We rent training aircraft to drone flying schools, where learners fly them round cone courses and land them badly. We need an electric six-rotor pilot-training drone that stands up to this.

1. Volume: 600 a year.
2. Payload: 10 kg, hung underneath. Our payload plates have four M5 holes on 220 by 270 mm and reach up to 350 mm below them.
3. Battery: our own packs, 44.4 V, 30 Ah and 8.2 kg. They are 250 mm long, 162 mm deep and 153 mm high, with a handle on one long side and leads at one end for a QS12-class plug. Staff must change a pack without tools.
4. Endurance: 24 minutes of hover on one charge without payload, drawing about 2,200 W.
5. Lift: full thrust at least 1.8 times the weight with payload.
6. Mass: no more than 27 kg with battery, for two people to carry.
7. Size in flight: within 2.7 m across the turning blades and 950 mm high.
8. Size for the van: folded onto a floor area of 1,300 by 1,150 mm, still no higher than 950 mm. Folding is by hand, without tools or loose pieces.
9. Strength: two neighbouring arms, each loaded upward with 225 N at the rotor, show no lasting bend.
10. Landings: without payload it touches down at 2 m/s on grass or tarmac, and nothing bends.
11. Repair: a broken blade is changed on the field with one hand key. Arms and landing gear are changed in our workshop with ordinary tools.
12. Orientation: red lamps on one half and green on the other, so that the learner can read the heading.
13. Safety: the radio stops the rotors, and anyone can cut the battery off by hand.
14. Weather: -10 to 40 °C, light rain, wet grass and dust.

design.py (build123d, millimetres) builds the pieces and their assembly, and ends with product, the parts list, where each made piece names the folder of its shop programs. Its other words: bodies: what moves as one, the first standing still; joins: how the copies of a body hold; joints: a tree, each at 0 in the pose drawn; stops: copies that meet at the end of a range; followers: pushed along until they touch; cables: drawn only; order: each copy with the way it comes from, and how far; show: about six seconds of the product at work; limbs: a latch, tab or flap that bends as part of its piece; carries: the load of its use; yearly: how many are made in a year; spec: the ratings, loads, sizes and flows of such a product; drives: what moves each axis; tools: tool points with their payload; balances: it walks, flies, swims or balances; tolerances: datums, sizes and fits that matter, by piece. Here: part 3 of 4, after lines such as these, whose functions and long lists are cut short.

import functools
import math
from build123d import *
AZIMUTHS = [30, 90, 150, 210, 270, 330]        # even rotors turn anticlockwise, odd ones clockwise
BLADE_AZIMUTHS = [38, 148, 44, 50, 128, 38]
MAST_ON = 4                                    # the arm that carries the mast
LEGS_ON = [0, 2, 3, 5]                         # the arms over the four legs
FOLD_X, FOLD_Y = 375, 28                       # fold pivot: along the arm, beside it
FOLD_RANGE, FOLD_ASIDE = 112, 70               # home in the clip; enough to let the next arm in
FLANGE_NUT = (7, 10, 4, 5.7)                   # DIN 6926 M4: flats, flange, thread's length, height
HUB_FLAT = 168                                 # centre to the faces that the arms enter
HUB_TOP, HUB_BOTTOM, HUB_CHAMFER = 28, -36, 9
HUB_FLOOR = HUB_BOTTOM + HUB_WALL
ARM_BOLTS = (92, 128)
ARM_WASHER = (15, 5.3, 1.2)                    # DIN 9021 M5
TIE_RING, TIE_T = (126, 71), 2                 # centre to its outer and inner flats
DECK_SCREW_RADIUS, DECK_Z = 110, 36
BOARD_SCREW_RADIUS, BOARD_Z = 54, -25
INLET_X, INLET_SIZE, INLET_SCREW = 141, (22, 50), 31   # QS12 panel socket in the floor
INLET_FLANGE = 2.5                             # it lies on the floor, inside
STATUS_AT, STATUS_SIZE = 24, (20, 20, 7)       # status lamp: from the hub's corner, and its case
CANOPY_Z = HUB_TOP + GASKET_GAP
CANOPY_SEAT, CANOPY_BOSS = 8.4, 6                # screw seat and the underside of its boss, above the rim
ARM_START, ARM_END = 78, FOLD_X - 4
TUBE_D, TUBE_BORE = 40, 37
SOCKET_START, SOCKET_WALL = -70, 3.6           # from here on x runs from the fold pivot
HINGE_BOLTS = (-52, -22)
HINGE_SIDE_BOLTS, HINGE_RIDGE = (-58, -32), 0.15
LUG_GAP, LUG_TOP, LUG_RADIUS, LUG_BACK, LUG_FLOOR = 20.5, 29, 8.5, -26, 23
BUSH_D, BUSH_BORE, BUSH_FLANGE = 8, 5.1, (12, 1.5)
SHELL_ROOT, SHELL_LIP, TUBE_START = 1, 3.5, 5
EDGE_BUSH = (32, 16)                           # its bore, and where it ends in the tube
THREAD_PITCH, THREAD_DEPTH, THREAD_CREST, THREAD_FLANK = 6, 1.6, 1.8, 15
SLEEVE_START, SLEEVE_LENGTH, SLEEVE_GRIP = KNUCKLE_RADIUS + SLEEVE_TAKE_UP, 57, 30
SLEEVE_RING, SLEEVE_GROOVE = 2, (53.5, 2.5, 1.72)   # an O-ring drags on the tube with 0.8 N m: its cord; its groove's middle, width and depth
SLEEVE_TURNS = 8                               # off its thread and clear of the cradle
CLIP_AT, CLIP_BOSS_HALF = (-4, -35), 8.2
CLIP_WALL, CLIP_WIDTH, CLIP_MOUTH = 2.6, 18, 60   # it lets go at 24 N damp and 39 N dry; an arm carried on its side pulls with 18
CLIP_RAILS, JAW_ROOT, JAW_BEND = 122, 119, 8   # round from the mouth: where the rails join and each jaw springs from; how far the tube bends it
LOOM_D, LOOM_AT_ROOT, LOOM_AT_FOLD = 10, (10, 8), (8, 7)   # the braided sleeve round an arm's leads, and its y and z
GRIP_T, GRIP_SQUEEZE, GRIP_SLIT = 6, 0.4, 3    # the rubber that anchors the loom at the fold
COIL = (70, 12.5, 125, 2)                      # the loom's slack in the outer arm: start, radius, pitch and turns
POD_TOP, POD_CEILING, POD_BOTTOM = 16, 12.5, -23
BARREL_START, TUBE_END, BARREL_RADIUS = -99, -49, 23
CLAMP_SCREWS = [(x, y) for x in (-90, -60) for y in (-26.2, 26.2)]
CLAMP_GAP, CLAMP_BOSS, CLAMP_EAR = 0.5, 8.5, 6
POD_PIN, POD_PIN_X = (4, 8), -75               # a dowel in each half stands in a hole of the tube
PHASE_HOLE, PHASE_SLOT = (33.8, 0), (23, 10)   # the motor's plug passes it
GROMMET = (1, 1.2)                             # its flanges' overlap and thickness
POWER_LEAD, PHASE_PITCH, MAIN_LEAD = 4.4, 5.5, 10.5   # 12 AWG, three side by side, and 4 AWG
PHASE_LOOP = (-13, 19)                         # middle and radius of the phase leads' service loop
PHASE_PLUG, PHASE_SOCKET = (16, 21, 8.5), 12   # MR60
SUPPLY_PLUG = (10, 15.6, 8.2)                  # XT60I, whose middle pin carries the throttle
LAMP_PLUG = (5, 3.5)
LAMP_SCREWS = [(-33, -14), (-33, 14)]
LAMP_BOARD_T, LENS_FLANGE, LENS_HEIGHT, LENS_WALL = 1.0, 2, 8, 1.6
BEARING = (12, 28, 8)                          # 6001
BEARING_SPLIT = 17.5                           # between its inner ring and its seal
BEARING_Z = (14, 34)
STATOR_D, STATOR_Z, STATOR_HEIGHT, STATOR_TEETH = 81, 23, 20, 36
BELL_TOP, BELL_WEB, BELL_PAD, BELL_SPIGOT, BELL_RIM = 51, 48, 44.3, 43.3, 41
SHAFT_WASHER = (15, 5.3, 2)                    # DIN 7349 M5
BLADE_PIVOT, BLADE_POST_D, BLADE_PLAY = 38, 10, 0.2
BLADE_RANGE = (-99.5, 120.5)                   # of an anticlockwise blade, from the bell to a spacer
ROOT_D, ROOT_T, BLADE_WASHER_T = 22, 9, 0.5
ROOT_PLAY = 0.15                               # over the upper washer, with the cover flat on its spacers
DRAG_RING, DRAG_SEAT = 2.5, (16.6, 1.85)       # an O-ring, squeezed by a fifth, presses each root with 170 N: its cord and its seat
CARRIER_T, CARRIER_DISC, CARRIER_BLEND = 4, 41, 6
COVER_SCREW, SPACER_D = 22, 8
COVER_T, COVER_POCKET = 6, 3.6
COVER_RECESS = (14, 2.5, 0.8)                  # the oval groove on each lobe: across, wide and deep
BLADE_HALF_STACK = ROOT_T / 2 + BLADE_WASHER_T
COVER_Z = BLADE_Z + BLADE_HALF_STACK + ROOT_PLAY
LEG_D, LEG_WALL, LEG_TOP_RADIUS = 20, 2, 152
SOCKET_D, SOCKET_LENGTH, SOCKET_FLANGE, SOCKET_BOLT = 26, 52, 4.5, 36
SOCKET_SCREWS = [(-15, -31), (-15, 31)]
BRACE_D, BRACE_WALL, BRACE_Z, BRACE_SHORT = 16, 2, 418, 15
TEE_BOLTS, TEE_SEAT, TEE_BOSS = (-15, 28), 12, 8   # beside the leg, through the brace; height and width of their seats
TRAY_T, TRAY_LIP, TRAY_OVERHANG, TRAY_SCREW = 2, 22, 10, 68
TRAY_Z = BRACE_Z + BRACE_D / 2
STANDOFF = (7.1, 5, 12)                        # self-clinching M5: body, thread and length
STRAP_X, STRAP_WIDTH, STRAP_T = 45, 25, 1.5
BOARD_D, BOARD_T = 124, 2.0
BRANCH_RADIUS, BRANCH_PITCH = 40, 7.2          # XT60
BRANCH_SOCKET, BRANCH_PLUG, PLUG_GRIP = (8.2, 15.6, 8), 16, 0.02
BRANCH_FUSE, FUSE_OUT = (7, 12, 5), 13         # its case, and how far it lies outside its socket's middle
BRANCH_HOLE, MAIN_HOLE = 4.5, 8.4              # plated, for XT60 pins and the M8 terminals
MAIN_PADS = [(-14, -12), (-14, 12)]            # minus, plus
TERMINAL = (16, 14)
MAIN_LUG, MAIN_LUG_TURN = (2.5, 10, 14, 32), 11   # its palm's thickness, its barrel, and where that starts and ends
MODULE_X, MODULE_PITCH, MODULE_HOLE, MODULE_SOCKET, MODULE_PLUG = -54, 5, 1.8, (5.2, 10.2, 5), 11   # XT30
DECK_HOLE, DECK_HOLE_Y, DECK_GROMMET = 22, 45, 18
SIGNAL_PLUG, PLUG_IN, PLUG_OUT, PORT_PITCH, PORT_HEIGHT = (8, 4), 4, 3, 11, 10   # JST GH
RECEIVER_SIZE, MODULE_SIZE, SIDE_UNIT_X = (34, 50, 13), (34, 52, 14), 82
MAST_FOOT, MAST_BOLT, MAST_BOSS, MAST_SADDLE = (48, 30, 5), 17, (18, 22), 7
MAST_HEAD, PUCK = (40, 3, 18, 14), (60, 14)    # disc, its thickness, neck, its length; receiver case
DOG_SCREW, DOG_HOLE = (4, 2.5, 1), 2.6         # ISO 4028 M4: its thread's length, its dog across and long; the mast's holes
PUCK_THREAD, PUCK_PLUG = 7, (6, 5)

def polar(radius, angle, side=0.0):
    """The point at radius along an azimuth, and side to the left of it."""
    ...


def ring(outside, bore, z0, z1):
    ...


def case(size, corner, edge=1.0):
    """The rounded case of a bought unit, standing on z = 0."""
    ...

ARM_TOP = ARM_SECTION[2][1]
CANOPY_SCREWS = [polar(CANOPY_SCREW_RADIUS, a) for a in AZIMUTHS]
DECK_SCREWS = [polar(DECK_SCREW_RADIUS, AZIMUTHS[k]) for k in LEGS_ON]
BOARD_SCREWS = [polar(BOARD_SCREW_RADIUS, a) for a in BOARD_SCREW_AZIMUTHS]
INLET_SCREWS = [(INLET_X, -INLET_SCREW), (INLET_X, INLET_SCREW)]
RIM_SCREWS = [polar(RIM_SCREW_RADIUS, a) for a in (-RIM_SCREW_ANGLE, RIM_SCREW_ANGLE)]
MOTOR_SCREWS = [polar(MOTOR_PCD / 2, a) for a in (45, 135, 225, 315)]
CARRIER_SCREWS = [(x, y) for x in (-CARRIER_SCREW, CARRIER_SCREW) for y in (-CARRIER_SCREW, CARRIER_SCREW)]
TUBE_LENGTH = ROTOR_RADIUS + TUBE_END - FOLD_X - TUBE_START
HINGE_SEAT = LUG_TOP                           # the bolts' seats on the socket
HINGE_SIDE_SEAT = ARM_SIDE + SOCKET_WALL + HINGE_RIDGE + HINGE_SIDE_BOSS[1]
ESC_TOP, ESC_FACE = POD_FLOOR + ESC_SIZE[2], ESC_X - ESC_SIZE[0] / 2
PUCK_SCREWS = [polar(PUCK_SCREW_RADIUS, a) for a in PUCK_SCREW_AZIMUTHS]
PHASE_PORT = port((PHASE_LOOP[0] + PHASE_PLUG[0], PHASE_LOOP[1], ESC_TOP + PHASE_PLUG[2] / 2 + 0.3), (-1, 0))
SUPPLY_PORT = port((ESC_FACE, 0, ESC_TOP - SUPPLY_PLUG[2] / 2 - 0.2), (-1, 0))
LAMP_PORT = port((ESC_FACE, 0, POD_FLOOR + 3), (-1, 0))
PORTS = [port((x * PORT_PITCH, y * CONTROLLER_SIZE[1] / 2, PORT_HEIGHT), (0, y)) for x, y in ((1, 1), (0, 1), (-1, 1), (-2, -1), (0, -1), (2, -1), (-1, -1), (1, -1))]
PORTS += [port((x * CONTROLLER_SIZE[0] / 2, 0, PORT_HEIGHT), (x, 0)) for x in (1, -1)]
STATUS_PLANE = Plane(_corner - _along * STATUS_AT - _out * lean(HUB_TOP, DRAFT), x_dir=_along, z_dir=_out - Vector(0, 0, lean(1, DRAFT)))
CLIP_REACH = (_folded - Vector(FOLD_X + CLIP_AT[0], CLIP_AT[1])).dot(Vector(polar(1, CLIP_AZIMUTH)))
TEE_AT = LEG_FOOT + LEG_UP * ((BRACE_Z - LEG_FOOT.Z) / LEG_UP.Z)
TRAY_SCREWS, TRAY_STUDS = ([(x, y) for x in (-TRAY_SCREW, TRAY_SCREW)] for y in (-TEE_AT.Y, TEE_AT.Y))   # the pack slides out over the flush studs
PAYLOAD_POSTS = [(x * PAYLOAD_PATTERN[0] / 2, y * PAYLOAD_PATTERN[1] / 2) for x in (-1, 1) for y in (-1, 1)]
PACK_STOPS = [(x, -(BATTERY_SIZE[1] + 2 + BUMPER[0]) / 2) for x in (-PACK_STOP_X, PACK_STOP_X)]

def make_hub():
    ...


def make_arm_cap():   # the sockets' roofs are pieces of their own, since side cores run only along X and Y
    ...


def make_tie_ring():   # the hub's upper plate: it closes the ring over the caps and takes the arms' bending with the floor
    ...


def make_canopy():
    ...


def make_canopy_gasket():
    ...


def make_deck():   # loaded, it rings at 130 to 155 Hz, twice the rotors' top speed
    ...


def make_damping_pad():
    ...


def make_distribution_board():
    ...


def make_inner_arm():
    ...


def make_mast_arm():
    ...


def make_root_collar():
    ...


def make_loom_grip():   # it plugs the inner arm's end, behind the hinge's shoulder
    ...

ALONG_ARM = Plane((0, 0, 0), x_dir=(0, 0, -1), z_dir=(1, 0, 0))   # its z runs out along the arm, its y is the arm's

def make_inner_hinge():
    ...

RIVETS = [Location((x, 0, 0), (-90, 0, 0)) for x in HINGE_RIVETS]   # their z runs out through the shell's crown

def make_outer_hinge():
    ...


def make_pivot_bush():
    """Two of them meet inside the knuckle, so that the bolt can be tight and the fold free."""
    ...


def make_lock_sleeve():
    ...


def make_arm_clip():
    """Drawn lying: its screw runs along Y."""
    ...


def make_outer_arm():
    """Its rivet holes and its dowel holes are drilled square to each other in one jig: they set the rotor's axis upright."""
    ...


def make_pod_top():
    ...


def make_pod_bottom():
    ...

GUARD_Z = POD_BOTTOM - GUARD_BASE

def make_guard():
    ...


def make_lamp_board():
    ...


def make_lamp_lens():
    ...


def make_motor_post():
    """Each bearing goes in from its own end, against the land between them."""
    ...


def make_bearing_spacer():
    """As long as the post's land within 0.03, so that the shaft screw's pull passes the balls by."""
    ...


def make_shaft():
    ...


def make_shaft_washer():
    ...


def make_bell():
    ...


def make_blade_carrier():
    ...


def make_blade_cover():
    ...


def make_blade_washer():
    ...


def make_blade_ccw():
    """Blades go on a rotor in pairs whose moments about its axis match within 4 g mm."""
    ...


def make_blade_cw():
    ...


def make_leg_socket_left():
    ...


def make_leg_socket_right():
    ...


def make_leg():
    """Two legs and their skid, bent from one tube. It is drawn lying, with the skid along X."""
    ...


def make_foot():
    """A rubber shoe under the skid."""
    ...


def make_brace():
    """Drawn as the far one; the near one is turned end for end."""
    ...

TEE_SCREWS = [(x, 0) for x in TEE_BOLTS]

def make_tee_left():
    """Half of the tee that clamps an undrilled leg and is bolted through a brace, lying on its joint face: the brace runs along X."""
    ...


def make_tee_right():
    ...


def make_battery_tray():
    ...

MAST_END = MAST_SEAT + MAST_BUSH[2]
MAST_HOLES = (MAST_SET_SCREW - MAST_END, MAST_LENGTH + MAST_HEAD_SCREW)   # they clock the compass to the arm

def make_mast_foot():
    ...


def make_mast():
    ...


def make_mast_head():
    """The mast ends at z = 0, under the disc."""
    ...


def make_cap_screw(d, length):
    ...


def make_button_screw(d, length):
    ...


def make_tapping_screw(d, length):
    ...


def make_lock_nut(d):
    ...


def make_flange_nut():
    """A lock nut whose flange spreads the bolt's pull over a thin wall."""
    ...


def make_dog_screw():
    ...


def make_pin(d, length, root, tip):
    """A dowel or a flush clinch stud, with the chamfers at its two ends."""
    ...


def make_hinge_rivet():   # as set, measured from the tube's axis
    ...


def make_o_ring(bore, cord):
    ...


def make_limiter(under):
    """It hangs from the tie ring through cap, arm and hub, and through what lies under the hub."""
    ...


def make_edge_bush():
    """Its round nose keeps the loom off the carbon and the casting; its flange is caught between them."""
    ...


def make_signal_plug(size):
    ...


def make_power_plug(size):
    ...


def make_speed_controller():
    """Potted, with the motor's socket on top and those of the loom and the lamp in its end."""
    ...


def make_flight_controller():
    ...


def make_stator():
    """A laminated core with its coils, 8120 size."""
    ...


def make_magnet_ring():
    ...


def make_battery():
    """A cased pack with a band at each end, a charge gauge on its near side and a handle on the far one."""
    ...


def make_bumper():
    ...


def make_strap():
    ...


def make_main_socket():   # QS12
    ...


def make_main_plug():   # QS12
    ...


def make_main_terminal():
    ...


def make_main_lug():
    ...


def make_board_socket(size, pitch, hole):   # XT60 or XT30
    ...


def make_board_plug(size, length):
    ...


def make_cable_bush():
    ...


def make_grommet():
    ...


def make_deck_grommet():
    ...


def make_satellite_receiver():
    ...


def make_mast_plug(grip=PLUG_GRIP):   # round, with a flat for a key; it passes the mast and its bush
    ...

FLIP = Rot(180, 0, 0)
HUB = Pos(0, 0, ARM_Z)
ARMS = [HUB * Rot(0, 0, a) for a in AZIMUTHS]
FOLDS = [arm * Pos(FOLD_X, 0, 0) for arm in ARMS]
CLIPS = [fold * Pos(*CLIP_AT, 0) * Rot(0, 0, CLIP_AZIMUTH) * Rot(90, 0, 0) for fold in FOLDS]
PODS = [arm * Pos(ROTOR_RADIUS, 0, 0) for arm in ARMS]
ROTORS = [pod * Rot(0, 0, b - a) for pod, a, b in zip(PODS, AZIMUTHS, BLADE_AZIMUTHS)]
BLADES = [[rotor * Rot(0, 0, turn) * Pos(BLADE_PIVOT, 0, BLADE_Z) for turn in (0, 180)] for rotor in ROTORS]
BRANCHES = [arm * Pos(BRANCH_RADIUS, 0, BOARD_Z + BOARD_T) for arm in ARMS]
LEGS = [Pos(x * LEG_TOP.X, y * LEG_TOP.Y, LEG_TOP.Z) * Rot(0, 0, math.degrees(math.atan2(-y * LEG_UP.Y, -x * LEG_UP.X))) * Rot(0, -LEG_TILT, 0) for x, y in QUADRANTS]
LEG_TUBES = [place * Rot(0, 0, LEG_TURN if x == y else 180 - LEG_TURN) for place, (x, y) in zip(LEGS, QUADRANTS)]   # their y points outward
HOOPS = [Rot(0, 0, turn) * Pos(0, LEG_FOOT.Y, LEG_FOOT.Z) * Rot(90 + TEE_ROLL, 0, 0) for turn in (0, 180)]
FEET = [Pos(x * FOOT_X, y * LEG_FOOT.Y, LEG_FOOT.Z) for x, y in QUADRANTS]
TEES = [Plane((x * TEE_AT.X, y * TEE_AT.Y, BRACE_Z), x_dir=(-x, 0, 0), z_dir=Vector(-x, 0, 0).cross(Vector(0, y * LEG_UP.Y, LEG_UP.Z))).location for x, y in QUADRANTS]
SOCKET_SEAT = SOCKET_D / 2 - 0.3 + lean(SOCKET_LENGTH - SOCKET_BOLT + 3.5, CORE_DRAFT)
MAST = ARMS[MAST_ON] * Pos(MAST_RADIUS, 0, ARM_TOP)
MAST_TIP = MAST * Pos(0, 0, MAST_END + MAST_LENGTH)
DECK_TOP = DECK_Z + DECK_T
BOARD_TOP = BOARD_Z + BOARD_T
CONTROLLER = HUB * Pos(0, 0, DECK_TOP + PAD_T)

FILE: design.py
LUGS = [HUB * Pos(x, y, BOARD_TOP + TERMINAL[1]) * Rot(0, 0, -math.copysign(MAIN_LUG_TURN, y)) for x, y in MAIN_PADS]
SET_SCREWS = [MAST * Pos(0, MAST_BOSS[0] / 2, MAST_END + z) * Rot(-90, 0, 0) for z in MAST_HOLES]
BATTERY_Z = TRAY_Z + TRAY_T
PLAIN_ARMS = [k for k in range(6) if k != MAST_ON]
LATERAL_ARMS = [k for k in range(6) if k not in LEGS_ON]
ARM_NUTS = [ARMS[k] * Pos(x, 0, HUB_BOTTOM - SOCKET_FLANGE * (k in LEGS_ON)) * FLIP for k in range(6) for x in ARM_BOLTS]
RED_ARMS, GREEN_ARMS = [3, 4, 5], [0, 1, 2]    # the line between them runs along the skids

if __name__ == "__main__":
    inner_arm, root_collar, inner_hinge, outer_hinge, pivot_bush = make_inner_arm(), make_root_collar(), make_inner_hinge(), make_outer_hinge(), make_pivot_bush()
    lock_sleeve, arm_clip, outer_arm, pod_top, pod_bottom = make_lock_sleeve(), make_arm_clip(), make_outer_arm(), make_pod_top(), make_pod_bottom()
    guard, lamp_board, lamp_lens, motor_post, bearing_spacer = make_guard(), make_lamp_board(), make_lamp_lens(), make_motor_post(), make_bearing_spacer()
    shaft, shaft_washer, bell, stator, magnet_ring = make_shaft(), make_shaft_washer(), make_bell(), make_stator(), make_magnet_ring()
    blade_carrier, blade_cover, blade_washer, blade_ccw, blade_cw = make_blade_carrier(), make_blade_cover(), make_blade_washer(), make_blade_ccw(), make_blade_cw()
    socket_left, socket_right, leg, foot, brace = make_leg_socket_left(), make_leg_socket_right(), make_leg(), make_foot(), make_brace()
    tee_left, tee_right, strap, loom_grip, edge_bush, hinge_rivet = make_tee_left(), make_tee_right(), make_strap(), make_loom_grip(), make_edge_bush(), make_hinge_rivet()
    branch_socket, branch_plug = make_board_socket(BRANCH_SOCKET, BRANCH_PITCH, BRANCH_HOLE), make_board_plug(BRANCH_SOCKET, BRANCH_PLUG)
    main_terminal, main_lug, deck_grommet, branch_fuse = make_main_terminal(), make_main_lug(), make_deck_grommet(), case(BRANCH_FUSE, 1, 0.5)
    phase_plug, supply_plug, lamp_plug, signal_plug = make_power_plug(PHASE_PLUG), make_power_plug(SUPPLY_PLUG), make_signal_plug(LAMP_PLUG), make_signal_plug(SIGNAL_PLUG)
    sleeve_ring, drag_ring = make_o_ring(TUBE_D, SLEEVE_RING), make_o_ring(BLADE_POST_D, DRAG_RING)
    arm_limiter, socket_limiter, arm_washer = make_limiter(0), make_limiter(SOCKET_FLANGE), ring(*ARM_WASHER[:2], 0, ARM_WASHER[2])
    pod_dowel, tray_stud, standoff, dog_screw = make_pin(*POD_PIN, 0.4, 0.4), make_pin(4, 25, 0, 0.45), ring(*STANDOFF[:2], 0, STANDOFF[2]), make_dog_screw()
    inner_ring, outer_ring = ring(BEARING_SPLIT - 0.1, BEARING[0], 0, BEARING[2]), ring(BEARING[1], BEARING_SPLIT, 0, BEARING[2])
    arm_cap, speed_controller, insert = make_arm_cap(), make_speed_controller(), ring(4, 3, -6, 0)
    mast_nut, grommet, bumper = make_flange_nut(), make_grommet(), make_bumper()
    cap, button, tapping, nut = (functools.cache(make) for make in (make_cap_screw, make_button_screw, make_tapping_screw, make_lock_nut))
    assembly = Compound(children=[
        HUB * make_hub(),  # Hub-1
        HUB * Pos(0, 0, CANOPY_Z) * make_canopy(),  # Canopy-1
        HUB * Pos(0, 0, HUB_TOP) * make_canopy_gasket(),  # Canopy gasket-1
        *[arm * arm_cap for arm in ARMS],  # Arm cap
        *[HUB * Pos(*at, CANOPY_Z + CANOPY_BOSS) * insert for at in CANOPY_SCREWS],  # Canopy insert
        *[HUB * Pos(*at, CANOPY_Z + CANOPY_SEAT) * button(3, 8) for at in CANOPY_SCREWS],  # Canopy screw
        HUB * Pos(0, 0, BOARD_Z) * make_distribution_board(),  # Distribution board-1
        *[HUB * Pos(*at, BOARD_Z + BOARD_T) * tapping(2.9, 9.5) for at in BOARD_SCREWS],  # Board screw
        *[place * branch_socket for place in BRANCHES],  # Branch socket
        *[place * Pos(0, 0, BRANCH_SOCKET[2]) * branch_plug for place in BRANCHES],  # Branch plug
        *[place * Pos(FUSE_OUT, 0, 0) * branch_fuse for place in BRANCHES],  # Branch fuse
        *[HUB * Pos(*at, BOARD_TOP) * main_terminal for at in MAIN_PADS],  # Main terminal
        *[place * main_lug for place in LUGS],  # Main lug
        *[place * Pos(0, 0, MAIN_LUG[0]) * button(8, 12) for place in LUGS],  # Lug screw
        HUB * Pos(MODULE_X, 0, BOARD_TOP) * make_board_socket(MODULE_SOCKET, MODULE_PITCH, MODULE_HOLE),  # Module socket-1
        HUB * Pos(MODULE_X, 0, BOARD_TOP + MODULE_SOCKET[2]) * make_board_plug(MODULE_SOCKET, MODULE_PLUG),  # Module plug-1
        HUB * Pos(INLET_X, 0, HUB_BOTTOM) * make_main_socket(),  # Main socket-1
        HUB * Pos(INLET_X, 0, HUB_BOTTOM) * make_main_plug(),  # Main plug-1
        *[HUB * Pos(*at, HUB_BOTTOM) * FLIP * cap(3, 12) for at in INLET_SCREWS],  # Inlet screw
        *[HUB * Pos(*at, HUB_FLOOR + INLET_FLANGE) * nut(3) for at in INLET_SCREWS],  # Inlet nut
        HUB * Pos(0, 0, DECK_Z) * make_deck(),  # Deck-1
        *[HUB * Pos(0, y, DECK_Z) * deck_grommet for y in (-DECK_HOLE_Y, DECK_HOLE_Y)],  # Deck grommet
        *[HUB * Pos(*at, DECK_TOP) * tapping(2.9, 9.5) for at in DECK_SCREWS],  # Deck screw
        HUB * Pos(0, 0, DECK_TOP) * make_damping_pad(),  # Damping pad-1
        CONTROLLER * make_flight_controller(),  # Flight controller-1
        *[CONTROLLER * place * signal_plug for place in PORTS],  # Signal plug
        HUB * Pos(SIDE_UNIT_X, 0, DECK_TOP) * case(RECEIVER_SIZE, 3),  # Radio receiver-1
        HUB * Pos(-SIDE_UNIT_X, 0, DECK_TOP) * case(MODULE_SIZE, 3),  # Power module-1
        HUB * STATUS_PLANE.location * case(STATUS_SIZE, 3, 1.5),  # Status lamp-1
        *[ARMS[k] * inner_arm for k in PLAIN_ARMS],  # Inner arm
        ARMS[MAST_ON] * make_mast_arm(),  # Mast arm-1
        *[arm * Plane.YZ.offset(HUB_FLAT).location * root_collar for arm in ARMS],  # Root collar
        *[arm * Plane.YZ.offset(ARM_END - GRIP_T).location * loom_grip for arm in ARMS],  # Loom grip
        *[ARMS[k] * Pos(x, 0) * arm_limiter for k in LATERAL_ARMS for x in ARM_BOLTS],  # Arm limiter
        *[ARMS[k] * Pos(x, 0) * socket_limiter for k in LEGS_ON for x in ARM_BOLTS],  # Socket limiter
        HUB * Pos(0, 0, HUB_TOP) * make_tie_ring(),  # Tie ring-1
        *[ARMS[k] * Pos(x, 0, HUB_TOP + TIE_T) * cap(5, 75) for k in LATERAL_ARMS for x in ARM_BOLTS],  # Arm bolt
        *[ARMS[k] * Pos(x, 0, HUB_TOP + TIE_T) * cap(5, 80) for k in LEGS_ON for x in ARM_BOLTS],  # Socket bolt
        *[place * arm_washer for place in ARM_NUTS],  # Arm washer
        *[place * Pos(0, 0, ARM_WASHER[2]) * nut(5) for place in ARM_NUTS],  # Arm nut
        *[fold * inner_hinge for fold in FOLDS],  # Inner hinge
        *[fold * Pos(x, 0, HINGE_SEAT) * cap(4, 65) for fold in FOLDS for x in HINGE_BOLTS],  # Hinge bolt
        *[fold * Pos(x, 0, -HINGE_SEAT) * FLIP * nut(4) for fold in FOLDS for x in HINGE_BOLTS],  # Hinge nut
        *[fold * Pos(x, HINGE_SIDE_SEAT, 0) * Rot(-90, 0, 0) * cap(3, 55) for fold in FOLDS for x in HINGE_SIDE_BOLTS],  # Hinge side bolt
        *[fold * Pos(x, -HINGE_SIDE_SEAT, 0) * Rot(90, 0, 0) * nut(3) for fold in FOLDS for x in HINGE_SIDE_BOLTS],  # Hinge side nut
        *[fold * Pos(0, FOLD_Y, 0) * Rot(turn, 0, 0) * Pos(0, 0, LUG_TOP) * pivot_bush for fold in FOLDS for turn in (0, 180)],  # Pivot bush
        *[fold * Pos(0, FOLD_Y, LUG_TOP + BUSH_FLANGE[1]) * cap(5, 70) for fold in FOLDS],  # Pivot bolt
        *[fold * Pos(0, FOLD_Y, -LUG_TOP - BUSH_FLANGE[1]) * FLIP * nut(5) for fold in FOLDS],  # Pivot nut
        *[place * arm_clip for place in CLIPS],  # Arm clip
        *[fold * Pos(*CLIP_AT, CLIP_BOSS_HALF + CLIP_WALL) * cap(3, 30) for fold in FOLDS],  # Clip bolt
        *[fold * Pos(*CLIP_AT, -CLIP_BOSS_HALF - CLIP_WALL) * FLIP * nut(3) for fold in FOLDS],  # Clip nut
        *[fold * outer_hinge for fold in FOLDS],  # Outer hinge
        *[fold * ALONG_ARM.offset(TUBE_START).location * outer_arm for fold in FOLDS],  # Outer arm
        *[fold * ALONG_ARM.location * edge_bush for fold in FOLDS],  # Edge bush
        *[fold * place * hinge_rivet for fold in FOLDS for place in RIVETS],  # Hinge rivet
        *[fold * ALONG_ARM.offset(SLEEVE_START).location * lock_sleeve for fold in FOLDS],  # Lock sleeve
        *[fold * ALONG_ARM.offset(SLEEVE_START + SLEEVE_GROOVE[0]).location * sleeve_ring for fold in FOLDS],  # Sleeve ring
        *[pod * pod_top for pod in PODS],  # Pod top
        *[pod * Pos(*PHASE_HOLE) * grommet for pod in PODS],  # Grommet
        *[pod * pod_bottom for pod in PODS],  # Pod bottom
        *[pod * Rot(turn, 0, 0) * Pos(POD_PIN_X, 0, TUBE_BORE / 2) * pod_dowel for pod in PODS for turn in (0, 180)],  # Pod dowel
        *[pod * Pos(*at, -CLAMP_EAR) * FLIP * cap(4, 14) for pod in PODS for at in CLAMP_SCREWS],  # Clamp screw
        *[pod * guard for pod in PODS],  # Guard
        *[pod * Pos(*at, GUARD_Z) * FLIP * button(4, 35) for pod in PODS for at in RIM_SCREWS],  # Guard screw
        *[pod * speed_controller for pod in PODS],  # Speed controller
        *[pod * PHASE_PORT * phase_plug for pod in PODS],  # Phase plug
        *[pod * SUPPLY_PORT * supply_plug for pod in PODS],  # Supply plug
        *[pod * LAMP_PORT * lamp_plug for pod in PODS],  # Lamp plug
        *[pod * Pos(0, 0, POD_BOTTOM) * FLIP * lamp_board for pod in PODS],  # Lamp board
        *[PODS[k] * Pos(0, 0, POD_BOTTOM - LAMP_BOARD_T) * FLIP * lamp_lens for k in RED_ARMS],  # Red lens
        *[PODS[k] * Pos(0, 0, POD_BOTTOM - LAMP_BOARD_T) * FLIP * lamp_lens for k in GREEN_ARMS],  # Green lens
        *[pod * Pos(*at, POD_BOTTOM - LAMP_BOARD_T - LENS_FLANGE) * FLIP * button(3, 10) for pod in PODS for at in LAMP_SCREWS],  # Lamp screw
        *[pod * motor_post for pod in PODS],  # Motor post
        *[pod * Pos(*at, POD_CEILING) * FLIP * cap(4, 10) for pod in PODS for at in MOTOR_SCREWS],  # Motor screw
        *[pod * stator for pod in PODS],  # Stator
        *[pod * Pos(0, 0, z) * outer_ring for pod in PODS for z in BEARING_Z],  # Bearing outer ring
        *[rotor * Pos(0, 0, z) * inner_ring for rotor in ROTORS for z in BEARING_Z],  # Bearing inner ring
        *[rotor * bearing_spacer for rotor in ROTORS],  # Bearing spacer
        *[rotor * shaft for rotor in ROTORS],  # Shaft
        *[rotor * shaft_washer for rotor in ROTORS],  # Shaft washer
        *[rotor * Pos(0, 0, BEARING_Z[0] - SHAFT_WASHER[2]) * FLIP * button(5, 12) for rotor in ROTORS],  # Shaft screw
        *[rotor * bell for rotor in ROTORS],  # Bell
        *[rotor * magnet_ring for rotor in ROTORS],  # Magnet ring
        *[rotor * Pos(0, 0, BELL_TOP) * blade_carrier for rotor in ROTORS],  # Blade carrier
        *[rotor * Pos(*at, BELL_TOP + CARRIER_T) * cap(4, 10) for rotor in ROTORS for at in CARRIER_SCREWS],  # Carrier screw
        *[place * Pos(0, 0, z) * blade_washer for pair in BLADES for z in (-BLADE_HALF_STACK, BLADE_HALF_STACK - BLADE_WASHER_T) for place in pair],  # Blade washer
        *[place * blade_ccw for pair in BLADES[0::2] for place in pair],  # Blade CCW
        *[place * blade_cw for pair in BLADES[1::2] for place in pair],  # Blade CW
        *[place * Pos(0, 0, BLADE_HALF_STACK + (ROOT_PLAY + DRAG_SEAT[1]) / 2) * drag_ring for pair in BLADES for place in pair],  # Drag ring
        *[rotor * Pos(0, 0, COVER_Z) * blade_cover for rotor in ROTORS],  # Blade cover
        *[rotor * Pos(x, 0, COVER_Z + COVER_T - COVER_RECESS[2]) * cap(4, 14) for rotor in ROTORS for x in (-COVER_SCREW, COVER_SCREW)],  # Cover screw
        *[place * socket_left for place in LEGS[0::2]],  # Leg socket left
        *[place * socket_right for place in LEGS[1::2]],  # Leg socket right
        *[ARMS[k] * Pos(LEG_TOP_RADIUS + x, y, HUB_BOTTOM - SOCKET_FLANGE) * FLIP * tapping(4.2, 16) for k in LEGS_ON for x, y in SOCKET_SCREWS],  # Socket screw
        *[place * leg for place in HOOPS],  # Leg
        *[place * Pos(0, SOCKET_SEAT, -SOCKET_BOLT) * Rot(-90, 0, 0) * cap(4, 35) for place in LEG_TUBES],  # Leg bolt
        *[place * Pos(0, -SOCKET_SEAT, -SOCKET_BOLT) * Rot(90, 0, 0) * nut(4) for place in LEG_TUBES],  # Leg nut
        *[place * foot for place in FEET],  # Foot
        *[Rot(0, 0, turn) * Pos(0, TEE_AT.Y, BRACE_Z) * brace for turn in (0, 180)],  # Brace
        *[place * tee_left for place in TEES],  # Tee left

        *[place * FLIP * tee_right for place in TEES],  # Tee right
        *[place * Pos(*at, TEE_SEAT) * cap(3, 30) for place in TEES for at in TEE_SCREWS],  # Tee bolt
        *[place * Pos(*at, -TEE_SEAT) * FLIP * nut(3) for place in TEES for at in TEE_SCREWS],  # Tee nut
        Pos(0, 0, TRAY_Z) * make_battery_tray(),  # Battery tray-1
        *[Pos(*at, BATTERY_Z) * button(4, 25) for at in TRAY_SCREWS],  # Tray bolt
        *[Pos(*at, BATTERY_Z) * FLIP * tray_stud for at in TRAY_STUDS],  # Tray stud
        *[Pos(*at, BATTERY_Z) * FLIP * standoff for at in PAYLOAD_POSTS],  # Payload post
        *[Pos(*at, TRAY_Z) * standoff for at in PACK_STOPS],  # Pack stop
        *[Pos(*at, BATTERY_Z) * bumper for at in PACK_STOPS],  # Pack bumper
        *[Pos(*at, BRACE_Z - BRACE_D / 2) * FLIP * nut(4) for at in TRAY_SCREWS + TRAY_STUDS],  # Tray nut
        Pos(0, 0, BATTERY_Z) * make_battery(),  # Battery-1
        *[Pos(x, 0, BATTERY_Z) * strap for x in (-STRAP_X, STRAP_X)],  # Strap
        MAST * make_mast_foot(),  # Mast foot-1
        *[MAST * Pos(x, 0, MAST_FOOT[2]) * cap(4, 60) for x in (-MAST_BOLT, MAST_BOLT)],  # Mast bolt
        *[MAST * Pos(x, 0, -2 * ARM_TOP) * FLIP * mast_nut for x in (-MAST_BOLT, MAST_BOLT)],  # Mast nut
        MAST * make_cable_bush(),  # Cable bush-1
        MAST * Pos(0, 0, MAST_END) * make_mast(),  # Mast-1
        *[place * dog_screw for place in SET_SCREWS],  # Mast set screw
        MAST_TIP * make_mast_head(),  # Mast head-1
        MAST_TIP * Pos(0, 0, MAST_HEAD[1]) * make_satellite_receiver(),  # Satellite receiver-1
        MAST_TIP * Pos(0, 0, MAST_HEAD[1]) * make_mast_plug(),  # Mast plug-1
        *[MAST_TIP * Pos(*at) * FLIP * cap(3, 8) for at in PUCK_SCREWS],  # Receiver screw
    ])


# ================================================================ product
UP, DOWN = [0, 0, 1], [0, 0, -1]
MOTOR = "frameless brushless outrunner motor 8120, 100 rpm/V, 44.4 V 60 A peak"
NYLON, ANODISED, POWDER_COAT, STEEL = "#1d1e20 plastic", "#202124 anodised", "#202124 paint", "stainless steel"


def point(place, x=0.0, y=0.0, z=0.0):
    return [round(v, 3) for v in (place * Pos(x, y, z)).position]


def way(place, x, y, z):
    return [round(v, 5) for v in ((place * Pos(x, y, z)).position - place.position).normalized()]


def copies(name, k=0, each=1):
    """The copies of a piece that belong to arm, rotor or leg k."""
    return [f"{name}-{k * each + i + 1}" for i in range(each)]


def one(name, k):
    return f"{name}-{k + 1}"


def inner_arm_of(k):
    return "Mast arm-1" if k == MAST_ON else one("Inner arm", PLAIN_ARMS.index(k))


def lens_of(k):
    return one("Red lens", RED_ARMS.index(k)) if k in RED_ARMS else one("Green lens", GREEN_ARMS.index(k))


def blades_of(k):
    return copies("Blade CW" if k % 2 else "Blade CCW", k // 2, 2)


def socket_of(i):
    return one("Leg socket right" if i % 2 else "Leg socket left", i // 2)


def made(folder, material, finish, **more):
    return {"folder": folder, "material": material, "finish": finish, **more}


def thread(male, d, at, length):
    return {"male": male, "d": d, "pitch": {3: 0.5, 4: 0.7, 8: 1.25}[d], "from": list(at), "to": [at[0], at[1], at[2] + length]}


PIECES = {
    "Hub": made("hub", "PA6-GF30", NYLON),
    "Arm cap": made("arm_cap", "PA6-GF30", NYLON),
    "Tie ring": made("tie_ring", "aluminium 5052-H32", ANODISED),
    "Canopy": made("canopy", "ASA", "#1463d2 plastic"),
    "Canopy gasket": made("canopy_gasket", "foam", "black rubber"),
    "Deck": made("deck", "aluminium 5052-H32", ANODISED),
    "Damping pad": made("damping_pad", "foam", "dark grey rubber"),
    "Distribution board": made("distribution_board", "FR4", "green"),
    "Inner arm": made("inner_arm", "aluminium 6061-T6", ANODISED),
    "Mast arm": made("mast_arm", "aluminium 6061-T6", ANODISED),
    "Root collar": made("root_collar", "rubber EPDM", "black rubber"),
    "Loom grip": made("loom_grip", "rubber EPDM", "black rubber"),
    "Inner hinge": made("inner_hinge", "PA6-GF30", NYLON),
    "Outer hinge": made("outer_hinge", "aluminium A380", POWDER_COAT),
    "Pivot bush": made("pivot_bush", "brass C360", "brass"),
    "Lock sleeve": made("lock_sleeve", "PA6-GF30", NYLON),
    "Arm clip": made("arm_clip", "PA6-GF30", NYLON),
    "Pod top": made("pod_top", "aluminium A380", POWDER_COAT),
    "Pod bottom": made("pod_bottom", "aluminium A380", POWDER_COAT),
    "Guard": made("guard", "PA6-GF30", NYLON),
    "Lamp board": made("lamp_board", "FR4", "black"),
    "Red lens": made("lamp_lens", "PC", "#e0392c plastic"),
    "Green lens": made("lamp_lens", "PC", "#22c46c plastic"),
    "Motor post": made("motor_post", "aluminium 6061-T6", ANODISED),
    "Bearing spacer": made("bearing_spacer", "aluminium 7075-T6", "aluminium"),
    "Shaft": made("shaft", "stainless steel 420", STEEL),
    "Bell": made("bell", "aluminium 6061-T6", ANODISED),
    "Blade carrier": made("blade_carrier", "aluminium 7075-T6", ANODISED),
    "Blade cover": made("blade_cover", "aluminium 7075-T6", ANODISED),
    "Blade washer": made("blade_washer", "PTFE", "white plastic"),
    "Blade CCW": made("blade_ccw", "PA6-GF30", "#46484c plastic"),
    "Blade CW": made("blade_cw", "PA6-GF30", "#46484c plastic"),
    "Leg socket left": made("leg_socket_left", "PA6-GF30", NYLON),
    "Leg socket right": made("leg_socket_right", "PA6-GF30", NYLON),
    "Leg": made("leg", "aluminium 6061-T6", ANODISED),
    "Foot": made("foot", "rubber EPDM", "black rubber"),
    "Brace": made("brace", "aluminium 6061-T6", ANODISED),
    "Tee left": made("tee_left", "PA6-GF30", NYLON),
    "Tee right": made("tee_right", "PA6-GF30", NYLON),
    "Battery tray": made("battery_tray", "aluminium 5052-H32", ANODISED),
    "Mast foot": made("mast_foot", "aluminium 6061-T6", "aluminium"),
    "Mast": made("mast", "aluminium 6061-T6", ANODISED),
    "Mast head": made("mast_head", "aluminium 6061-T6", ANODISED),
    "Outer arm": {"bought": "carbon fibre tube 40 x 37, cut to length and jig-drilled", "material": "carbon fibre", "finish": "#232427 plastic", "grams": 110},
    "Stator": {"bought": MOTOR, "finish": "copper", "grams": 390},
    "Magnet ring": {"bought": MOTOR, "finish": "blackened steel", "grams": 135},
    "Shaft washer": {"bought": "heavy washer DIN 7349 M5, A2", "material": "stainless steel 304", "finish": STEEL, "grams": 2.4},
    "Bearing outer ring": {"bought": "BEARING 6001"},
    "Bearing inner ring": {"bought": "BEARING 6001"},
    "Speed controller": {"bought": "potted brushless speed controller 12S 80 A with XT60I inlet, MR60 motor outlet and 5 V lamp output", "finish": "black plastic", "grams": 75},
    "Flight controller": {"bought": "flight controller 5 V 3 W with barometer, and gyros and accelerometers on a damped inner mount", "finish": "dark grey plastic", "grams": 90},
    "Radio receiver": {"bought": "radio receiver 2.4 GHz 5 V with built-in aerials", "finish": "black plastic", "grams": 20},
    "Power module": {"bought": "power module 12S to 5 V 3 A, fused, with voltage sense", "finish": "black plastic", "grams": 40},
    "Status lamp": {"bought": "status LED module 5 V 0.5 W", "finish": "white plastic", "grams": 6},
    "Satellite receiver": {"bought": "GNSS receiver with compass 5 V", "finish": "white plastic", "grams": 45, "threads": [thread(False, 3, (*at, 0), PUCK_THREAD) for at in PUCK_SCREWS]},
    "Battery": {"bought": "lithium battery pack 12S 44.4 V 30 Ah 15 C, cased, with handle, protection board, fuse and thermistor", "finish": "#18191b plastic", "grams": 8200},
    "Strap": {"bought": "hook-and-loop webbing strap 25 x 700", "material": "fabric", "finish": "black fabric", "grams": 18},
    "Main socket": {"bought": "QS12 anti-spark panel socket 250 A, 400 A peak", "finish": "black plastic", "grams": 55},
    "Main plug": {"bought": "QS12 anti-spark plug 250 A, 400 A peak", "finish": "#e8a317 plastic", "grams": 60},
    "Main terminal": {"bought": "solder-in power terminal M8 250 A, 400 A peak", "material": "brass C360", "finish": "brass", "grams": 20, "threads": [thread(False, 8, (0, 0, 2), TERMINAL[1] - 2)]},
    "Main lug": {"bought": "crimp cable lug 25 mm2 M8, its barrel in heat-shrink", "material": "copper", "finish": "copper", "grams": 14},
    "Module socket": {"bought": "XT30 board socket 15 A", "finish": "#e8b817 plastic", "grams": 1},
    "Module plug": {"bought": "XT30 plug 15 A", "finish": "#e8b817 plastic", "grams": 1},
    "Phase plug": {"bought": "MR60 three-pole plug 30 A, 60 A peak", "finish": "#e8b817 plastic", "grams": 5},
    "Supply plug": {"bought": "XT60I plug with signal pin 30 A, 60 A peak", "finish": "#e8b817 plastic", "grams": 4},
    "Lamp plug": {"bought": "JST GH two-pole plug 1 A", "finish": "white plastic", "grams": 0.1},
    "Signal plug": {"bought": "JST GH signal plug 1 A a pole", "finish": "white plastic", "grams": 0.2},
    "Mast plug": {"bought": "keyed round six-pole plug 6 mm", "finish": "black plastic", "grams": 0.5},
    "Branch socket": {"bought": "XT60 board socket 30 A, 60 A peak", "finish": "#e8b817 plastic", "grams": 4},
    "Branch plug": {"bought": "XT60 plug 30 A, 60 A peak", "finish": "#e8b817 plastic", "grams": 4},
    "Branch fuse": {"bought": "surface-mount fuse 80 A, 75 V DC", "finish": "white plastic", "grams": 1.5},
    "Cable bush": {"bought": "flanged cable bush 8 x 6.5 x 8", "material": "PA6", "finish": "black plastic", "grams": 0.3},
    "Edge bush": {"bought": "round-nosed conduit end bush for a 37 bore", "material": "PA6", "finish": "black plastic", "grams": 4.5},
    "Grommet": {"bought": "split oval rubber grommet 23 x 10 with three ways of 4.4, for a 3 wall", "material": "rubber EPDM", "finish": "black rubber", "grams": 1.2},
    "Deck grommet": {"bought": "rubber grommet, bore 18, for a 22 hole in a 3 wall", "material": "rubber EPDM", "finish": "black rubber", "grams": 1.3},
    "Sleeve ring": {"bought": "ORING 40x2"},
    "Drag ring": {"bought": "ORING 10x2.5"},
    "Pod dowel": {"bought": "ISO2338 4x8"},
    "Hinge rivet": {"bought": "countersunk blind rivet ISO 15984 3.2 x 8, A2", "material": "stainless steel 304", "finish": STEEL, "grams": 0.6, "set": True},
    "Arm limiter": {"bought": "compression limiter 8 x 5.3, cut to 63.7 within 0.05", "material": "aluminium 6061-T6", "finish": "aluminium", "grams": 4.9},
    "Socket limiter": {"bought": "compression limiter 8 x 5.3, cut to 68.2 within 0.05", "material": "aluminium 6061-T6", "finish": "aluminium", "grams": 5.2},
    "Arm washer": {"bought": "large washer DIN 9021 M5, A2", "material": "stainless steel 304", "finish": STEEL, "grams": 1.5},
    "Tray stud": {"bought": "STUD M4x25"},
    "Payload post": {"bought": "STANDOFF M5x12"},
    "Pack stop": {"bought": "STANDOFF M5x12"},
    "Pack bumper": {"bought": "push-on rubber cap for a 7 rod", "material": "rubber EPDM", "finish": "black rubber", "grams": 1.8},
    "Mast nut": {"bought": "flanged nylon-insert lock nut DIN 6926 M4, A2", "material": "stainless steel 304", "finish": STEEL, "grams": 1.3, "threads": [thread(False, 4, (0, 0, 0), FLANGE_NUT[2])]},
    "Mast set screw": {"bought": "dog-point set screw ISO 4028 M4 x 5, A2", "material": "stainless steel 304", "finish": STEEL, "grams": 0.3, "threads": [thread(True, 4, (0, 0, 0), -DOG_SCREW[0])]},
    "Canopy insert": {"bought": "INSERT M3x6"},
    **{name: {"bought": size, "material": "stainless steel 304", "finish": STEEL} for size, names in {
        "ISO7380 M3x8": ["Canopy screw"], "ISO7380 M3x10": ["Lamp screw"],
        "ISO7380 M4x25": ["Tray bolt"], "ISO7380 M4x35": ["Guard screw"], "ISO7380 M5x12": ["Shaft screw"], "ISO7380 M8x12": ["Lug screw"],
        "ISO4762 M3x8": ["Receiver screw"], "ISO4762 M3x12": ["Inlet screw"], "ISO4762 M3x30": ["Clip bolt", "Tee bolt"], "ISO4762 M3x55": ["Hinge side bolt"],
        "ISO4762 M4x10": ["Motor screw", "Carrier screw"], "ISO4762 M4x14": ["Clamp screw", "Cover screw"], "ISO4762 M4x35": ["Leg bolt"],
        "ISO4762 M4x60": ["Mast bolt"], "ISO4762 M4x65": ["Hinge bolt"], "ISO4762 M5x70": ["Pivot bolt"], "ISO4762 M5x75": ["Arm bolt"], "ISO4762 M5x80": ["Socket bolt"],
        "ISO10511 M3": ["Inlet nut", "Clip nut", "Tee nut", "Hinge side nut"], "ISO10511 M4": ["Hinge nut", "Leg nut", "Tray nut"], "ISO7040 M5": ["Pivot nut", "Arm nut"],
        "TAPPING 2.9x9.5": ["Board screw", "Deck screw"], "TAPPING 4.2x16": ["Socket screw"]}.items() for name in names},
}

BODIES, JOINTS, JOINS, STOPS, LIMBS, FOLLOWERS = {"frame": []}, [], [], [], [], []
ALONG = [(a - b + 180) % 360 - 180 for a, b in zip(AZIMUTHS, BLADE_AZIMUTHS)]   # turns that lay each propeller along its arm
# Ready to fold: the rotor across its arm, the blades laid inboard, the sleeve run back.
STOWED = [{f"rotor {k + 1}": ALONG[k] + 90, f"blade {k + 1}a": 90, f"blade {k + 1}b": -90, f"lock {k + 1}": 360 * SLEEVE_TURNS} for k in range(6)]
for k in range(6):
    n, following, beyond = k + 1, (k + 1) % 6, (k + 2) % 6
    give_way = {f"lock {following + 1}": 360 * SLEEVE_TURNS, f"rotor {following + 1}": ALONG[following], f"rotor {beyond + 1}": ALONG[beyond], f"fold {following + 1}": FOLD_ASIDE}
    BODIES[f"arm {n}"] = [*(one(name, k) for name in ("Outer hinge", "Outer arm", "Pod top", "Grommet", "Pod bottom", "Guard", "Speed controller", "Lamp board", "Motor post", "Stator")), lens_of(k),
                          one("Edge bush", k), one("Phase plug", k), one("Supply plug", k), one("Lamp plug", k), *copies("Hinge rivet", k, 2), *copies("Pod dowel", k, 2),
                          *copies("Clamp screw", k, 4), *copies("Guard screw", k, 2), *copies("Lamp screw", k, 2), *copies("Motor screw", k, 4), *copies("Bearing outer ring", k, 2)]
    BODIES[f"sleeve {n}"] = [one("Lock sleeve", k), one("Sleeve ring", k)]
    BODIES[f"bell {n}"] = [*(one(name, k) for name in ("Bell", "Magnet ring", "Shaft", "Shaft washer", "Shaft screw", "Bearing spacer", "Blade carrier", "Blade cover")),
                           *copies("Bearing inner ring", k, 2), *copies("Carrier screw", k, 4), *copies("Cover screw", k, 2), *copies("Blade washer", k, 4)[:2], *copies("Drag ring", k, 2)]
    JOINTS += [
        {"name": f"fold {n}", "type": "hinge", "on": "frame", "moves": f"arm {n}", "at": point(FOLDS[k], 0, FOLD_Y), "axis": UP, "range": [0, FOLD_RANGE],
         "after": STOWED[k] | give_way, "holds_by": [one("Lock sleeve", k), one("Inner hinge", k)]},   # folded, the next arm's clip holds it
        {"name": f"lock {n}", "type": "screw", "on": f"arm {n}", "moves": f"sleeve {n}", "at": point(FOLDS[k]), "axis": way(ARMS[k], 1, 0, 0), "pitch": THREAD_PITCH,
         "range": [0, 360 * SLEEVE_TURNS], "holds_by": [one("Sleeve ring", k), one("Outer arm", k)], "comes_out": True},   # after three turns it is off its thread and slides, captive on the tube
        {"name": f"rotor {n}", "type": "hinge", "on": f"arm {n}", "moves": f"bell {n}", "at": point(PODS[k], 0, 0, BEARING_Z[1]), "axis": UP}]
    for side, blade, place, washer, drag in zip("ab", blades_of(k), BLADES[k], copies("Blade washer", k, 4)[2:], copies("Drag ring", k, 2)):
        BODIES[f"blade {n}{side}"] = [blade, washer]
        JOINTS.append({"name": f"blade {n}{side}", "type": "hinge", "on": f"bell {n}", "moves": f"blade {n}{side}", "at": point(place), "axis": UP, "range": [-BLADE_RANGE[1], -BLADE_RANGE[0]] if k % 2 else BLADE_RANGE, "holds_by": [drag, washer]})
    for side, jaw in ((1, f"upper jaw {n}"), (-1, f"lower jaw {n}")):   # of the clip that takes this arm
        x, y, _ = Vector(CLIP_REACH, 0) + Vector(polar((TUBE_D + CLIP_WALL) / 2, side * JAW_ROOT))
        LIMBS.append({"name": jaw, "of": one("Arm clip", following), "box": [[x, y - 10, -CLIP_WIDTH], [x + TUBE_D, y + 10, CLIP_WIDTH]],
                      "at": point(CLIPS[following], x, y), "axis": way(CLIPS[following], 0, 0, side), "range": [0, JAW_BEND]})
        FOLLOWERS.append({"joint": jaw, "between": [jaw, one("Outer arm", k)], "toward": -1})
    STOPS += [{"joint": f"fold {n}", "at": 0, "between": [one("Outer arm", k), one("Inner hinge", k)]},
              {"joint": f"fold {n}", "at": FOLD_RANGE, "between": [one("Outer arm", k), one("Arm clip", following)]}]
    JOINS += [[one("Root collar", k), inner_arm_of(k), "press"], [one("Branch socket", k), "Distribution board-1", "solder"],
              [one("Canopy insert", k), one("Arm cap", k), "press"],   # melted in, and held by its knurl
              [one("Shaft screw", k), one("Shaft", k), "glue"],   # thread locker; every screw in a tapped hole of motor, pod, blade clamp and mast has it too
              [one("Outer hinge", k), one("Outer arm", k), "glue"], *([rivet, one("Outer arm", k), "stake"] for rivet in copies("Hinge rivet", k, 2)),
              [one("Inner hinge", k), inner_arm_of(k), "glue"],   # epoxy fills the socket's draft between its ribs
              [one("Loom grip", k), inner_arm_of(k), "press"],
              *([dowel, one(half, k), "press"] for dowel, half in zip(copies("Pod dowel", k, 2), ("Pod top", "Pod bottom"))),
              [one("Speed controller", k), one("Pod bottom", k), "glue"], [one("Stator", k), one("Motor post", k), "glue"],
              *([outer, one("Motor post", k), "press"] for outer in copies("Bearing outer ring", k, 2)),   # with retaining compound, which holds when the post is hot
              [one("Shaft", k), one("Bell", k), "press"],
              [one("Magnet ring", k), one("Bell", k), "press"]]   # up to its shoulder, with retaining compound on the spigot
JOINS += [[one("Foot", i), one("Leg", i // 2), "glue"] for i in range(4)]
JOINS += [[part, "Distribution board-1", "solder"] for part in [*copies("Main terminal", 0, 2), *copies("Branch fuse", 0, 6), "Module socket-1"]]
CLINCHED = [*copies("Tray stud", 0, 2), *copies("Payload post", 0, 4)]
JOINS += [[part, "Battery tray-1", "press"] for part in [*CLINCHED, *copies("Pack stop", 0, 2)]]   # the sheet flows into the groove under each knurled head
JOINS += [[one("Pack bumper", i), one("Pack stop", i), "press"] for i in range(2)]
TAPED = [("Damping pad-1", "Deck-1"), ("Flight controller-1", "Damping pad-1"), ("Radio receiver-1", "Deck-1"), ("Power module-1", "Deck-1"),
         ("Status lamp-1", "Hub-1"), ("Canopy gasket-1", "Hub-1")]
JOINS += [[*pair, "glue"] for pair in TAPED]   # double-sided tape, which peels off for a change
PLUGGED = [("Main plug-1", "Main socket-1"), ("Module plug-1", "Module socket-1"), ("Mast plug-1", "Satellite receiver-1"),
           *((plug, "Flight controller-1") for plug in copies("Signal plug", 0, len(PORTS))),
           *zip(copies("Branch plug", 0, 6), copies("Branch socket", 0, 6)),
           *((one(plug, k), one("Speed controller", k)) for k in range(6) for plug in ("Phase plug", "Supply plug", "Lamp plug"))]
JOINS += [[*pair, "press"] for pair in PLUGGED]   # their sprung contacts grip
JOINS += [["Strap-1", "Battery-1", "tie"], ["Strap-2", "Battery-1", "tie"]]   # closed by hook and loop


def put(names, side=None, travel=None, **more):
    return {"put": [names] if isinstance(names, str) else names, **({"from": side, "travel": travel} if side else {}), **more}


def plug_in(name, place):
    """A plug comes down in front of its socket and is pushed home."""
    return put(name, path=[[round(v * 8, 3) for v in way(place, *UP)], [0, 0, 40]])


def mast_steps():
    """The mast goes on its arm while that is open at the root, so that its lead can be fed through."""
    return [put("Mast foot-1", UP, 15), put(copies("Mast bolt", 0, 2), UP, 70), put(copies("Mast nut", 0, 2), DOWN, 20), put("Cable bush-1", UP, 35), put("Mast-1", UP, 30),
            put("@receiver", UP, 20), put(copies("Mast set screw", 0, 2), way(MAST, 0, 1, 0), 35)]


def arm_steps(k):
    """One arm, built aside: motor, pod halves, hinge, then the whole. The loom goes in with its grip; hinge and tube are threaded over it."""
    n, out, back, left, right = k + 1, way(ARMS[k], 1, 0, 0), way(ARMS[k], -1, 0, 0), way(ARMS[k], 0, 1, 0), way(ARMS[k], 0, -1, 0)
    bearings = list(zip(copies("Bearing outer ring", k, 2), copies("Bearing inner ring", k, 2)))
    bushes, dowels = copies("Pivot bush", k, 2), copies("Pod dowel", k, 2)
    return [
        {"group": f"bell {n}", "steps": [put(one("Bell", k)), put(one("Shaft", k), UP, 50), put(one("Magnet ring", k), DOWN, 45)]},   # then balanced with putty
        {"group": f"motor {n}", "steps": [
            put(one("Motor post", k)), put(list(bearings[0]), DOWN, 20), put(one("Bearing spacer", k), UP, 30), put(list(bearings[1]), UP, 20), put(one("Stator", k), UP, 35),
            put(f"@bell {n}", UP, 45), put(one("Shaft washer", k), DOWN, 10), put(one("Shaft screw", k), DOWN, 20)]},
        {"group": f"pod top {n}", "steps": [
            put(one("Pod top", k)), put(dowels[0], UP, 15), put(f"@motor {n}", UP, 25), put(copies("Motor screw", k, 4), DOWN, 30), put(one("Grommet", k), DOWN, 25)]},
        {"group": f"pod bottom {n}", "steps": [
            put(one("Pod bottom", k)), put(dowels[1], DOWN, 15), put(one("Speed controller", k), UP, 30), put(one("Lamp board", k), DOWN, 10), put(lens_of(k), DOWN, 10),
            put(copies("Lamp screw", k, 2), DOWN, 20), plug_in(one("Lamp plug", k), PODS[k] * LAMP_PORT),
            plug_in(one("Supply plug", k), PODS[k] * SUPPLY_PORT), plug_in(one("Phase plug", k), PODS[k] * PHASE_PORT)]},
        {"group": f"tube {n}", "steps": [put(one("Outer arm", k)), put(one("Edge bush", k), back, 20), put(one("Outer hinge", k), left, 30), put(copies("Hinge rivet", k, 2), left, 25)]},
        {"group": f"sleeve {n}", "steps": [put(one("Lock sleeve", k)), put(one("Sleeve ring", k), out, 10)]},
        {"group": f"arm {n}", "steps": [
            put(inner_arm_of(k)), put(one("Loom grip", k), out, 15), put(one("Inner hinge", k), out, 80), put(copies("Hinge bolt", k, 2), UP, 75), put(copies("Hinge nut", k, 2), DOWN, 20),
            put(copies("Hinge side bolt", k, 2), left, 70), put(copies("Hinge side nut", k, 2), right, 25), put(f"@tube {n}", out, 70),
            put(bushes[0], UP, 35), put(bushes[1], DOWN, 35), put(one("Pivot bolt", k), UP, 75), put(one("Pivot nut", k), DOWN, 20),
            put(f"@sleeve {n}", path=[[round(v * 30, 3) for v in out], [round(v * TUBE_LENGTH, 3) for v in out]], lead=THREAD_PITCH, at=point(FOLDS[k])),
            put(one("Arm clip", k), way(CLIPS[k], 1, 0, 0), 40), put(one("Clip bolt", k), UP, 50), put(one("Clip nut", k), DOWN, 30),
            put(f"@pod top {n}", UP, 40), put(f"@pod bottom {n}", DOWN, 40), put(copies("Clamp screw", k, 4), DOWN, 40),
            put(one("Guard", k), DOWN, 70), put(copies("Guard screw", k, 2), DOWN, 45), *(mast_steps() if k == MAST_ON else []), put(one("Root collar", k), back, 115)]}]


def hoop_steps(side):
    """One skid hoop, built aside with its sockets, feet and brace."""
    legs, steps = (2 * side, 2 * side + 1), [put(one("Leg", side))]
    for i in legs:
        place = LEG_TUBES[i]
        steps += [put(socket_of(i), way(place, *UP), 60), put(one("Leg bolt", i), way(place, 0, 1, 0), 45), put(one("Leg nut", i), way(place, 0, -1, 0), 15), put(one("Foot", i), DOWN, 25)]
    outward, inward = way(HOOPS[side], *DOWN), way(HOOPS[side], *UP)
    halves = [[one(half, i) for half in ("Tee left", "Tee right")][::1 if way(TEES[i], *UP)[2] > 0 else -1] for i in legs]
    steps += [put([under for _, under in halves], inward, 25), put(one("Brace", side), outward, 40), put([over for over, _ in halves], outward, 25)]
    for i in legs:
        steps += [put(copies("Tee bolt", i, 2), way(TEES[i], *UP), 35), put(copies("Tee nut", i, 2), way(TEES[i], *DOWN), 15)]
    return {"group": f"hoop {side + 1}", "steps": steps}


ORDER = [{"group": "receiver", "steps": [put("Satellite receiver-1"), put("Mast plug-1", DOWN, 10), put("Mast head-1", DOWN, 15), put(copies("Receiver screw", 0, 2), DOWN, 25)]},
         *(step for k in range(6) for step in arm_steps(k)), hoop_steps(0), hoop_steps(1),
         {"group": "board", "steps": [put("Distribution board-1"), put([*copies("Branch socket", 0, 6), *copies("Branch fuse", 0, 6), *copies("Main terminal", 0, 2), "Module socket-1"], UP, 10)]},
         {"group": "tray", "steps": [put("Battery tray-1"), put(CLINCHED, UP, 50), put(copies("Pack stop", 0, 2), DOWN, 40), put(copies("Pack bumper", 0, 2), UP, 25)]},
         {"group": "deck", "steps": [put("Deck-1"), put(copies("Deck grommet", 0, 2), UP, 10)]},
         put("Hub-1"), put("Main socket-1", UP, 70), put(copies("Inlet screw", 0, 2), DOWN, 20), put(copies("Inlet nut", 0, 2), UP, 75),
         *(put(f"@arm {k + 1}", way(ARMS[k], 1, 0, 0), 100) for k in range(6)),
         put(copies("Arm cap", 0, 6), UP, 25), put(copies("Canopy insert", 0, 6), UP, 12),
         put("@hoop 1", DOWN, 20), put("@hoop 2", DOWN, 20), put(copies("Socket screw", 0, 8), DOWN, 70),
         put("Tie ring-1", UP, 20), put(copies("Arm bolt", 0, 4), UP, 85), put(copies("Socket bolt", 0, 8), UP, 90),
         put([*copies("Arm limiter", 0, 4), *copies("Socket limiter", 0, 8)], DOWN, 85), put(copies("Arm washer", 0, 12), DOWN, 60), put(copies("Arm nut", 0, 12), DOWN, 60),
         put("@tray", path=[[0, 0, 26], [0, -420, 0]]), put(copies("Tray bolt", 0, 2), UP, 35), put(copies("Tray nut", 0, 4), DOWN, 15),
         put("@board", UP, 70), put(copies("Board screw", 0, 4), UP, 75), put(copies("Main lug", 0, 2), UP, 60), put(copies("Lug screw", 0, 2), UP, 60),
         put([*copies("Branch plug", 0, 6), "Module plug-1"], UP, 60),
         put("@deck", UP, 10), put(copies("Deck screw", 0, 4), UP, 15), put("Damping pad-1", UP, 10), put("Flight controller-1", UP, 10),
         put(["Radio receiver-1", "Power module-1"], UP, 30), put("Status lamp-1", list(STATUS_PLANE.z_dir), 20),
         *(plug_in(one("Signal plug", i), CONTROLLER * place) for i, place in enumerate(PORTS)),
         put("Canopy gasket-1", UP, 40), put("Canopy-1", UP, 45), put(copies("Canopy screw", 0, 6), UP, 20)]
for k in range(6):
    washers = copies("Blade washer", k, 4)
    ORDER += [put(one("Blade carrier", k), UP, 10), put(copies("Carrier screw", k, 4), UP, 30), put(washers[:2], UP, 20), put(blades_of(k), UP, 30), put(washers[2:], UP, 10),
              put(copies("Drag ring", k, 2), UP, 10), put(one("Blade cover", k), UP, 10), put(copies("Cover screw", k, 2), UP, 20)]
ORDER += [put("Battery-1", [0, 1, 0], 520), put(copies("Strap", 0, 2), in_place="threaded"), put("Main plug-1", DOWN, 20)]


def cable(d, colour, *stations, stuff="rubber"):
    """stations: (body, place, point, direction), the last two in that place's coordinates."""
    return {"d": d, "finish": f"{colour} {stuff}", "through": [[body, point(place, *at), way(place, *along)] for body, place, at, along in stations]}


def loom(k, dy=0.0, dz=0.0):
    """Through the inner arm, its grip and the fold, so far off the braid's middle. A coil in the outer arm holds 45 of slack; the fold draws 39."""
    arm, fold, outer, out = ARMS[k] * Pos(0, dy, dz), FOLDS[k] * Pos(0, dy, dz), f"arm {k + 1}", (1, 0, 0)
    start, radius, pitch, turns = COIL
    phase = math.degrees(math.atan2(*LOOM_AT_FOLD[::-1]))
    coil = [(outer, fold, (start + pitch * a / 360, *polar(radius, phase + a)), (pitch / math.tau, *polar(0, phase + a, radius))) for a in range(90, 360 * turns, 90)]
    return [*(("frame", arm, (x, *LOOM_AT_ROOT), out) for x in (ARM_START + 4, HUB_FLAT)), *(("frame", fold, (x, *LOOM_AT_FOLD), out) for x in (SOCKET_START, ARM_END - FOLD_X)),
            (outer, fold, (EDGE_BUSH[1], *LOOM_AT_FOLD), out), (outer, fold, (start - 15, *LOOM_AT_FOLD), out), *coil, (outer, fold, (start + pitch * turns + 15, *LOOM_AT_FOLD), out)]


def into_pod(k, y):
    """From the tube's end to the speed controller's plug."""
    return [(f"arm {k + 1}", PODS[k], (x, y, SUPPLY_PORT.position.Z), (1, 0, 0)) for x in (TUBE_END, ESC_FACE - SUPPLY_PLUG[0])]


def from_port(i, x, y):
    """From a plug on the flight controller down through the deck, at x and y in the grommet on that side."""
    side = math.copysign(1, PORTS[i].position.Y)
    return [("frame", CONTROLLER * PORTS[i], (0, 0, PLUG_OUT), UP), ("frame", HUB, (x, side * (DECK_HOLE_Y + y), DECK_Z), DOWN)]


def across_well(k):
    """A throttle lead's way under the deck, from its grommet to a diagonal arm."""
    side = 1 if k in (0, 3) else -1
    return [] if k in LATERAL_ARMS else [("frame", ARMS[k], (36, side * 28, 23), (1, -side, 0)), ("frame", ARMS[k], (58, 8 + side * 8, 21 - 5 * (side > 0)), (1, -0.5 * side, -0.5))]


def phase_lead(k, y):
    """From the stator through the grommet and round the service loop to the plug: 130 of lead lets the pod's halves lie side by side."""
    outer, pod, (middle, radius), z = f"arm {k + 1}", PODS[k], PHASE_LOOP, PHASE_PORT.position.Z
    under = POD_CEILING - GROMMET[1]
    level = PHASE_HOLE[0] - (under - z)
    swerve = 2 * math.degrees(math.atan2(radius, level - middle))
    aside = polar(0, swerve, y)
    return cable(POWER_LEAD, "black", (outer, pod, (PHASE_HOLE[0], y, STATOR_Z - 3), DOWN), (outer, pod, (PHASE_HOLE[0], y, under), DOWN), (outer, pod, (level, y, z), (-1, 0, 0)),
                 (outer, pod, ((level + middle) / 2 + aside[0], aside[1] - radius / 2, z), (*polar(-1, swerve), 0)),
                 *((outer, pod * Pos(middle, 0, z), (*polar(radius - y, a), 0), (*polar(0, a, -1), 0)) for a in (270, 180, 90)))


# Supply rails
#   44.4 V (50.4 V full), 50 A in hover, 85 A loaded, 220 A at full throttle, 360 A while all six motors run up: fused battery (450 A), 4 AWG leads, QS12 plug and socket
#     (250 A, 400 A peak), crimped lugs on M8 terminals, distribution board. Pulling this plug is the hard isolation; the radio's motor cut stops the drives.
#   44.4 V, six branches of 15 A in loaded hover and 60 A peak: 80 A fuse on the distribution board, XT60 plug, 12 AWG pair in the arm's braid, XT60I plug, speed controller (80 A), MR60 plug, three 12 AWG phase leads, stator.
#   44.4 V, 0.5 A: 2 A fuse on the distribution board, XT30 plug, two-core lead, power module.
#   5 V, 3 A: power module, flight controller; from its ports the radio receiver, the satellite receiver with compass (through the mast) and the status lamp.
#   5 V, 0.1 A a pod: speed controller, plug, two-core lead, lamp board.
#   Throttle: a pulse-width lead from a plug on the flight controller through each arm's braid to the XT60I's middle pin. The motors have no brake and no encoder.
CABLES = []
PLUG_TOP = BOARD_TOP + BRANCH_SOCKET[2] + BRANCH_PLUG
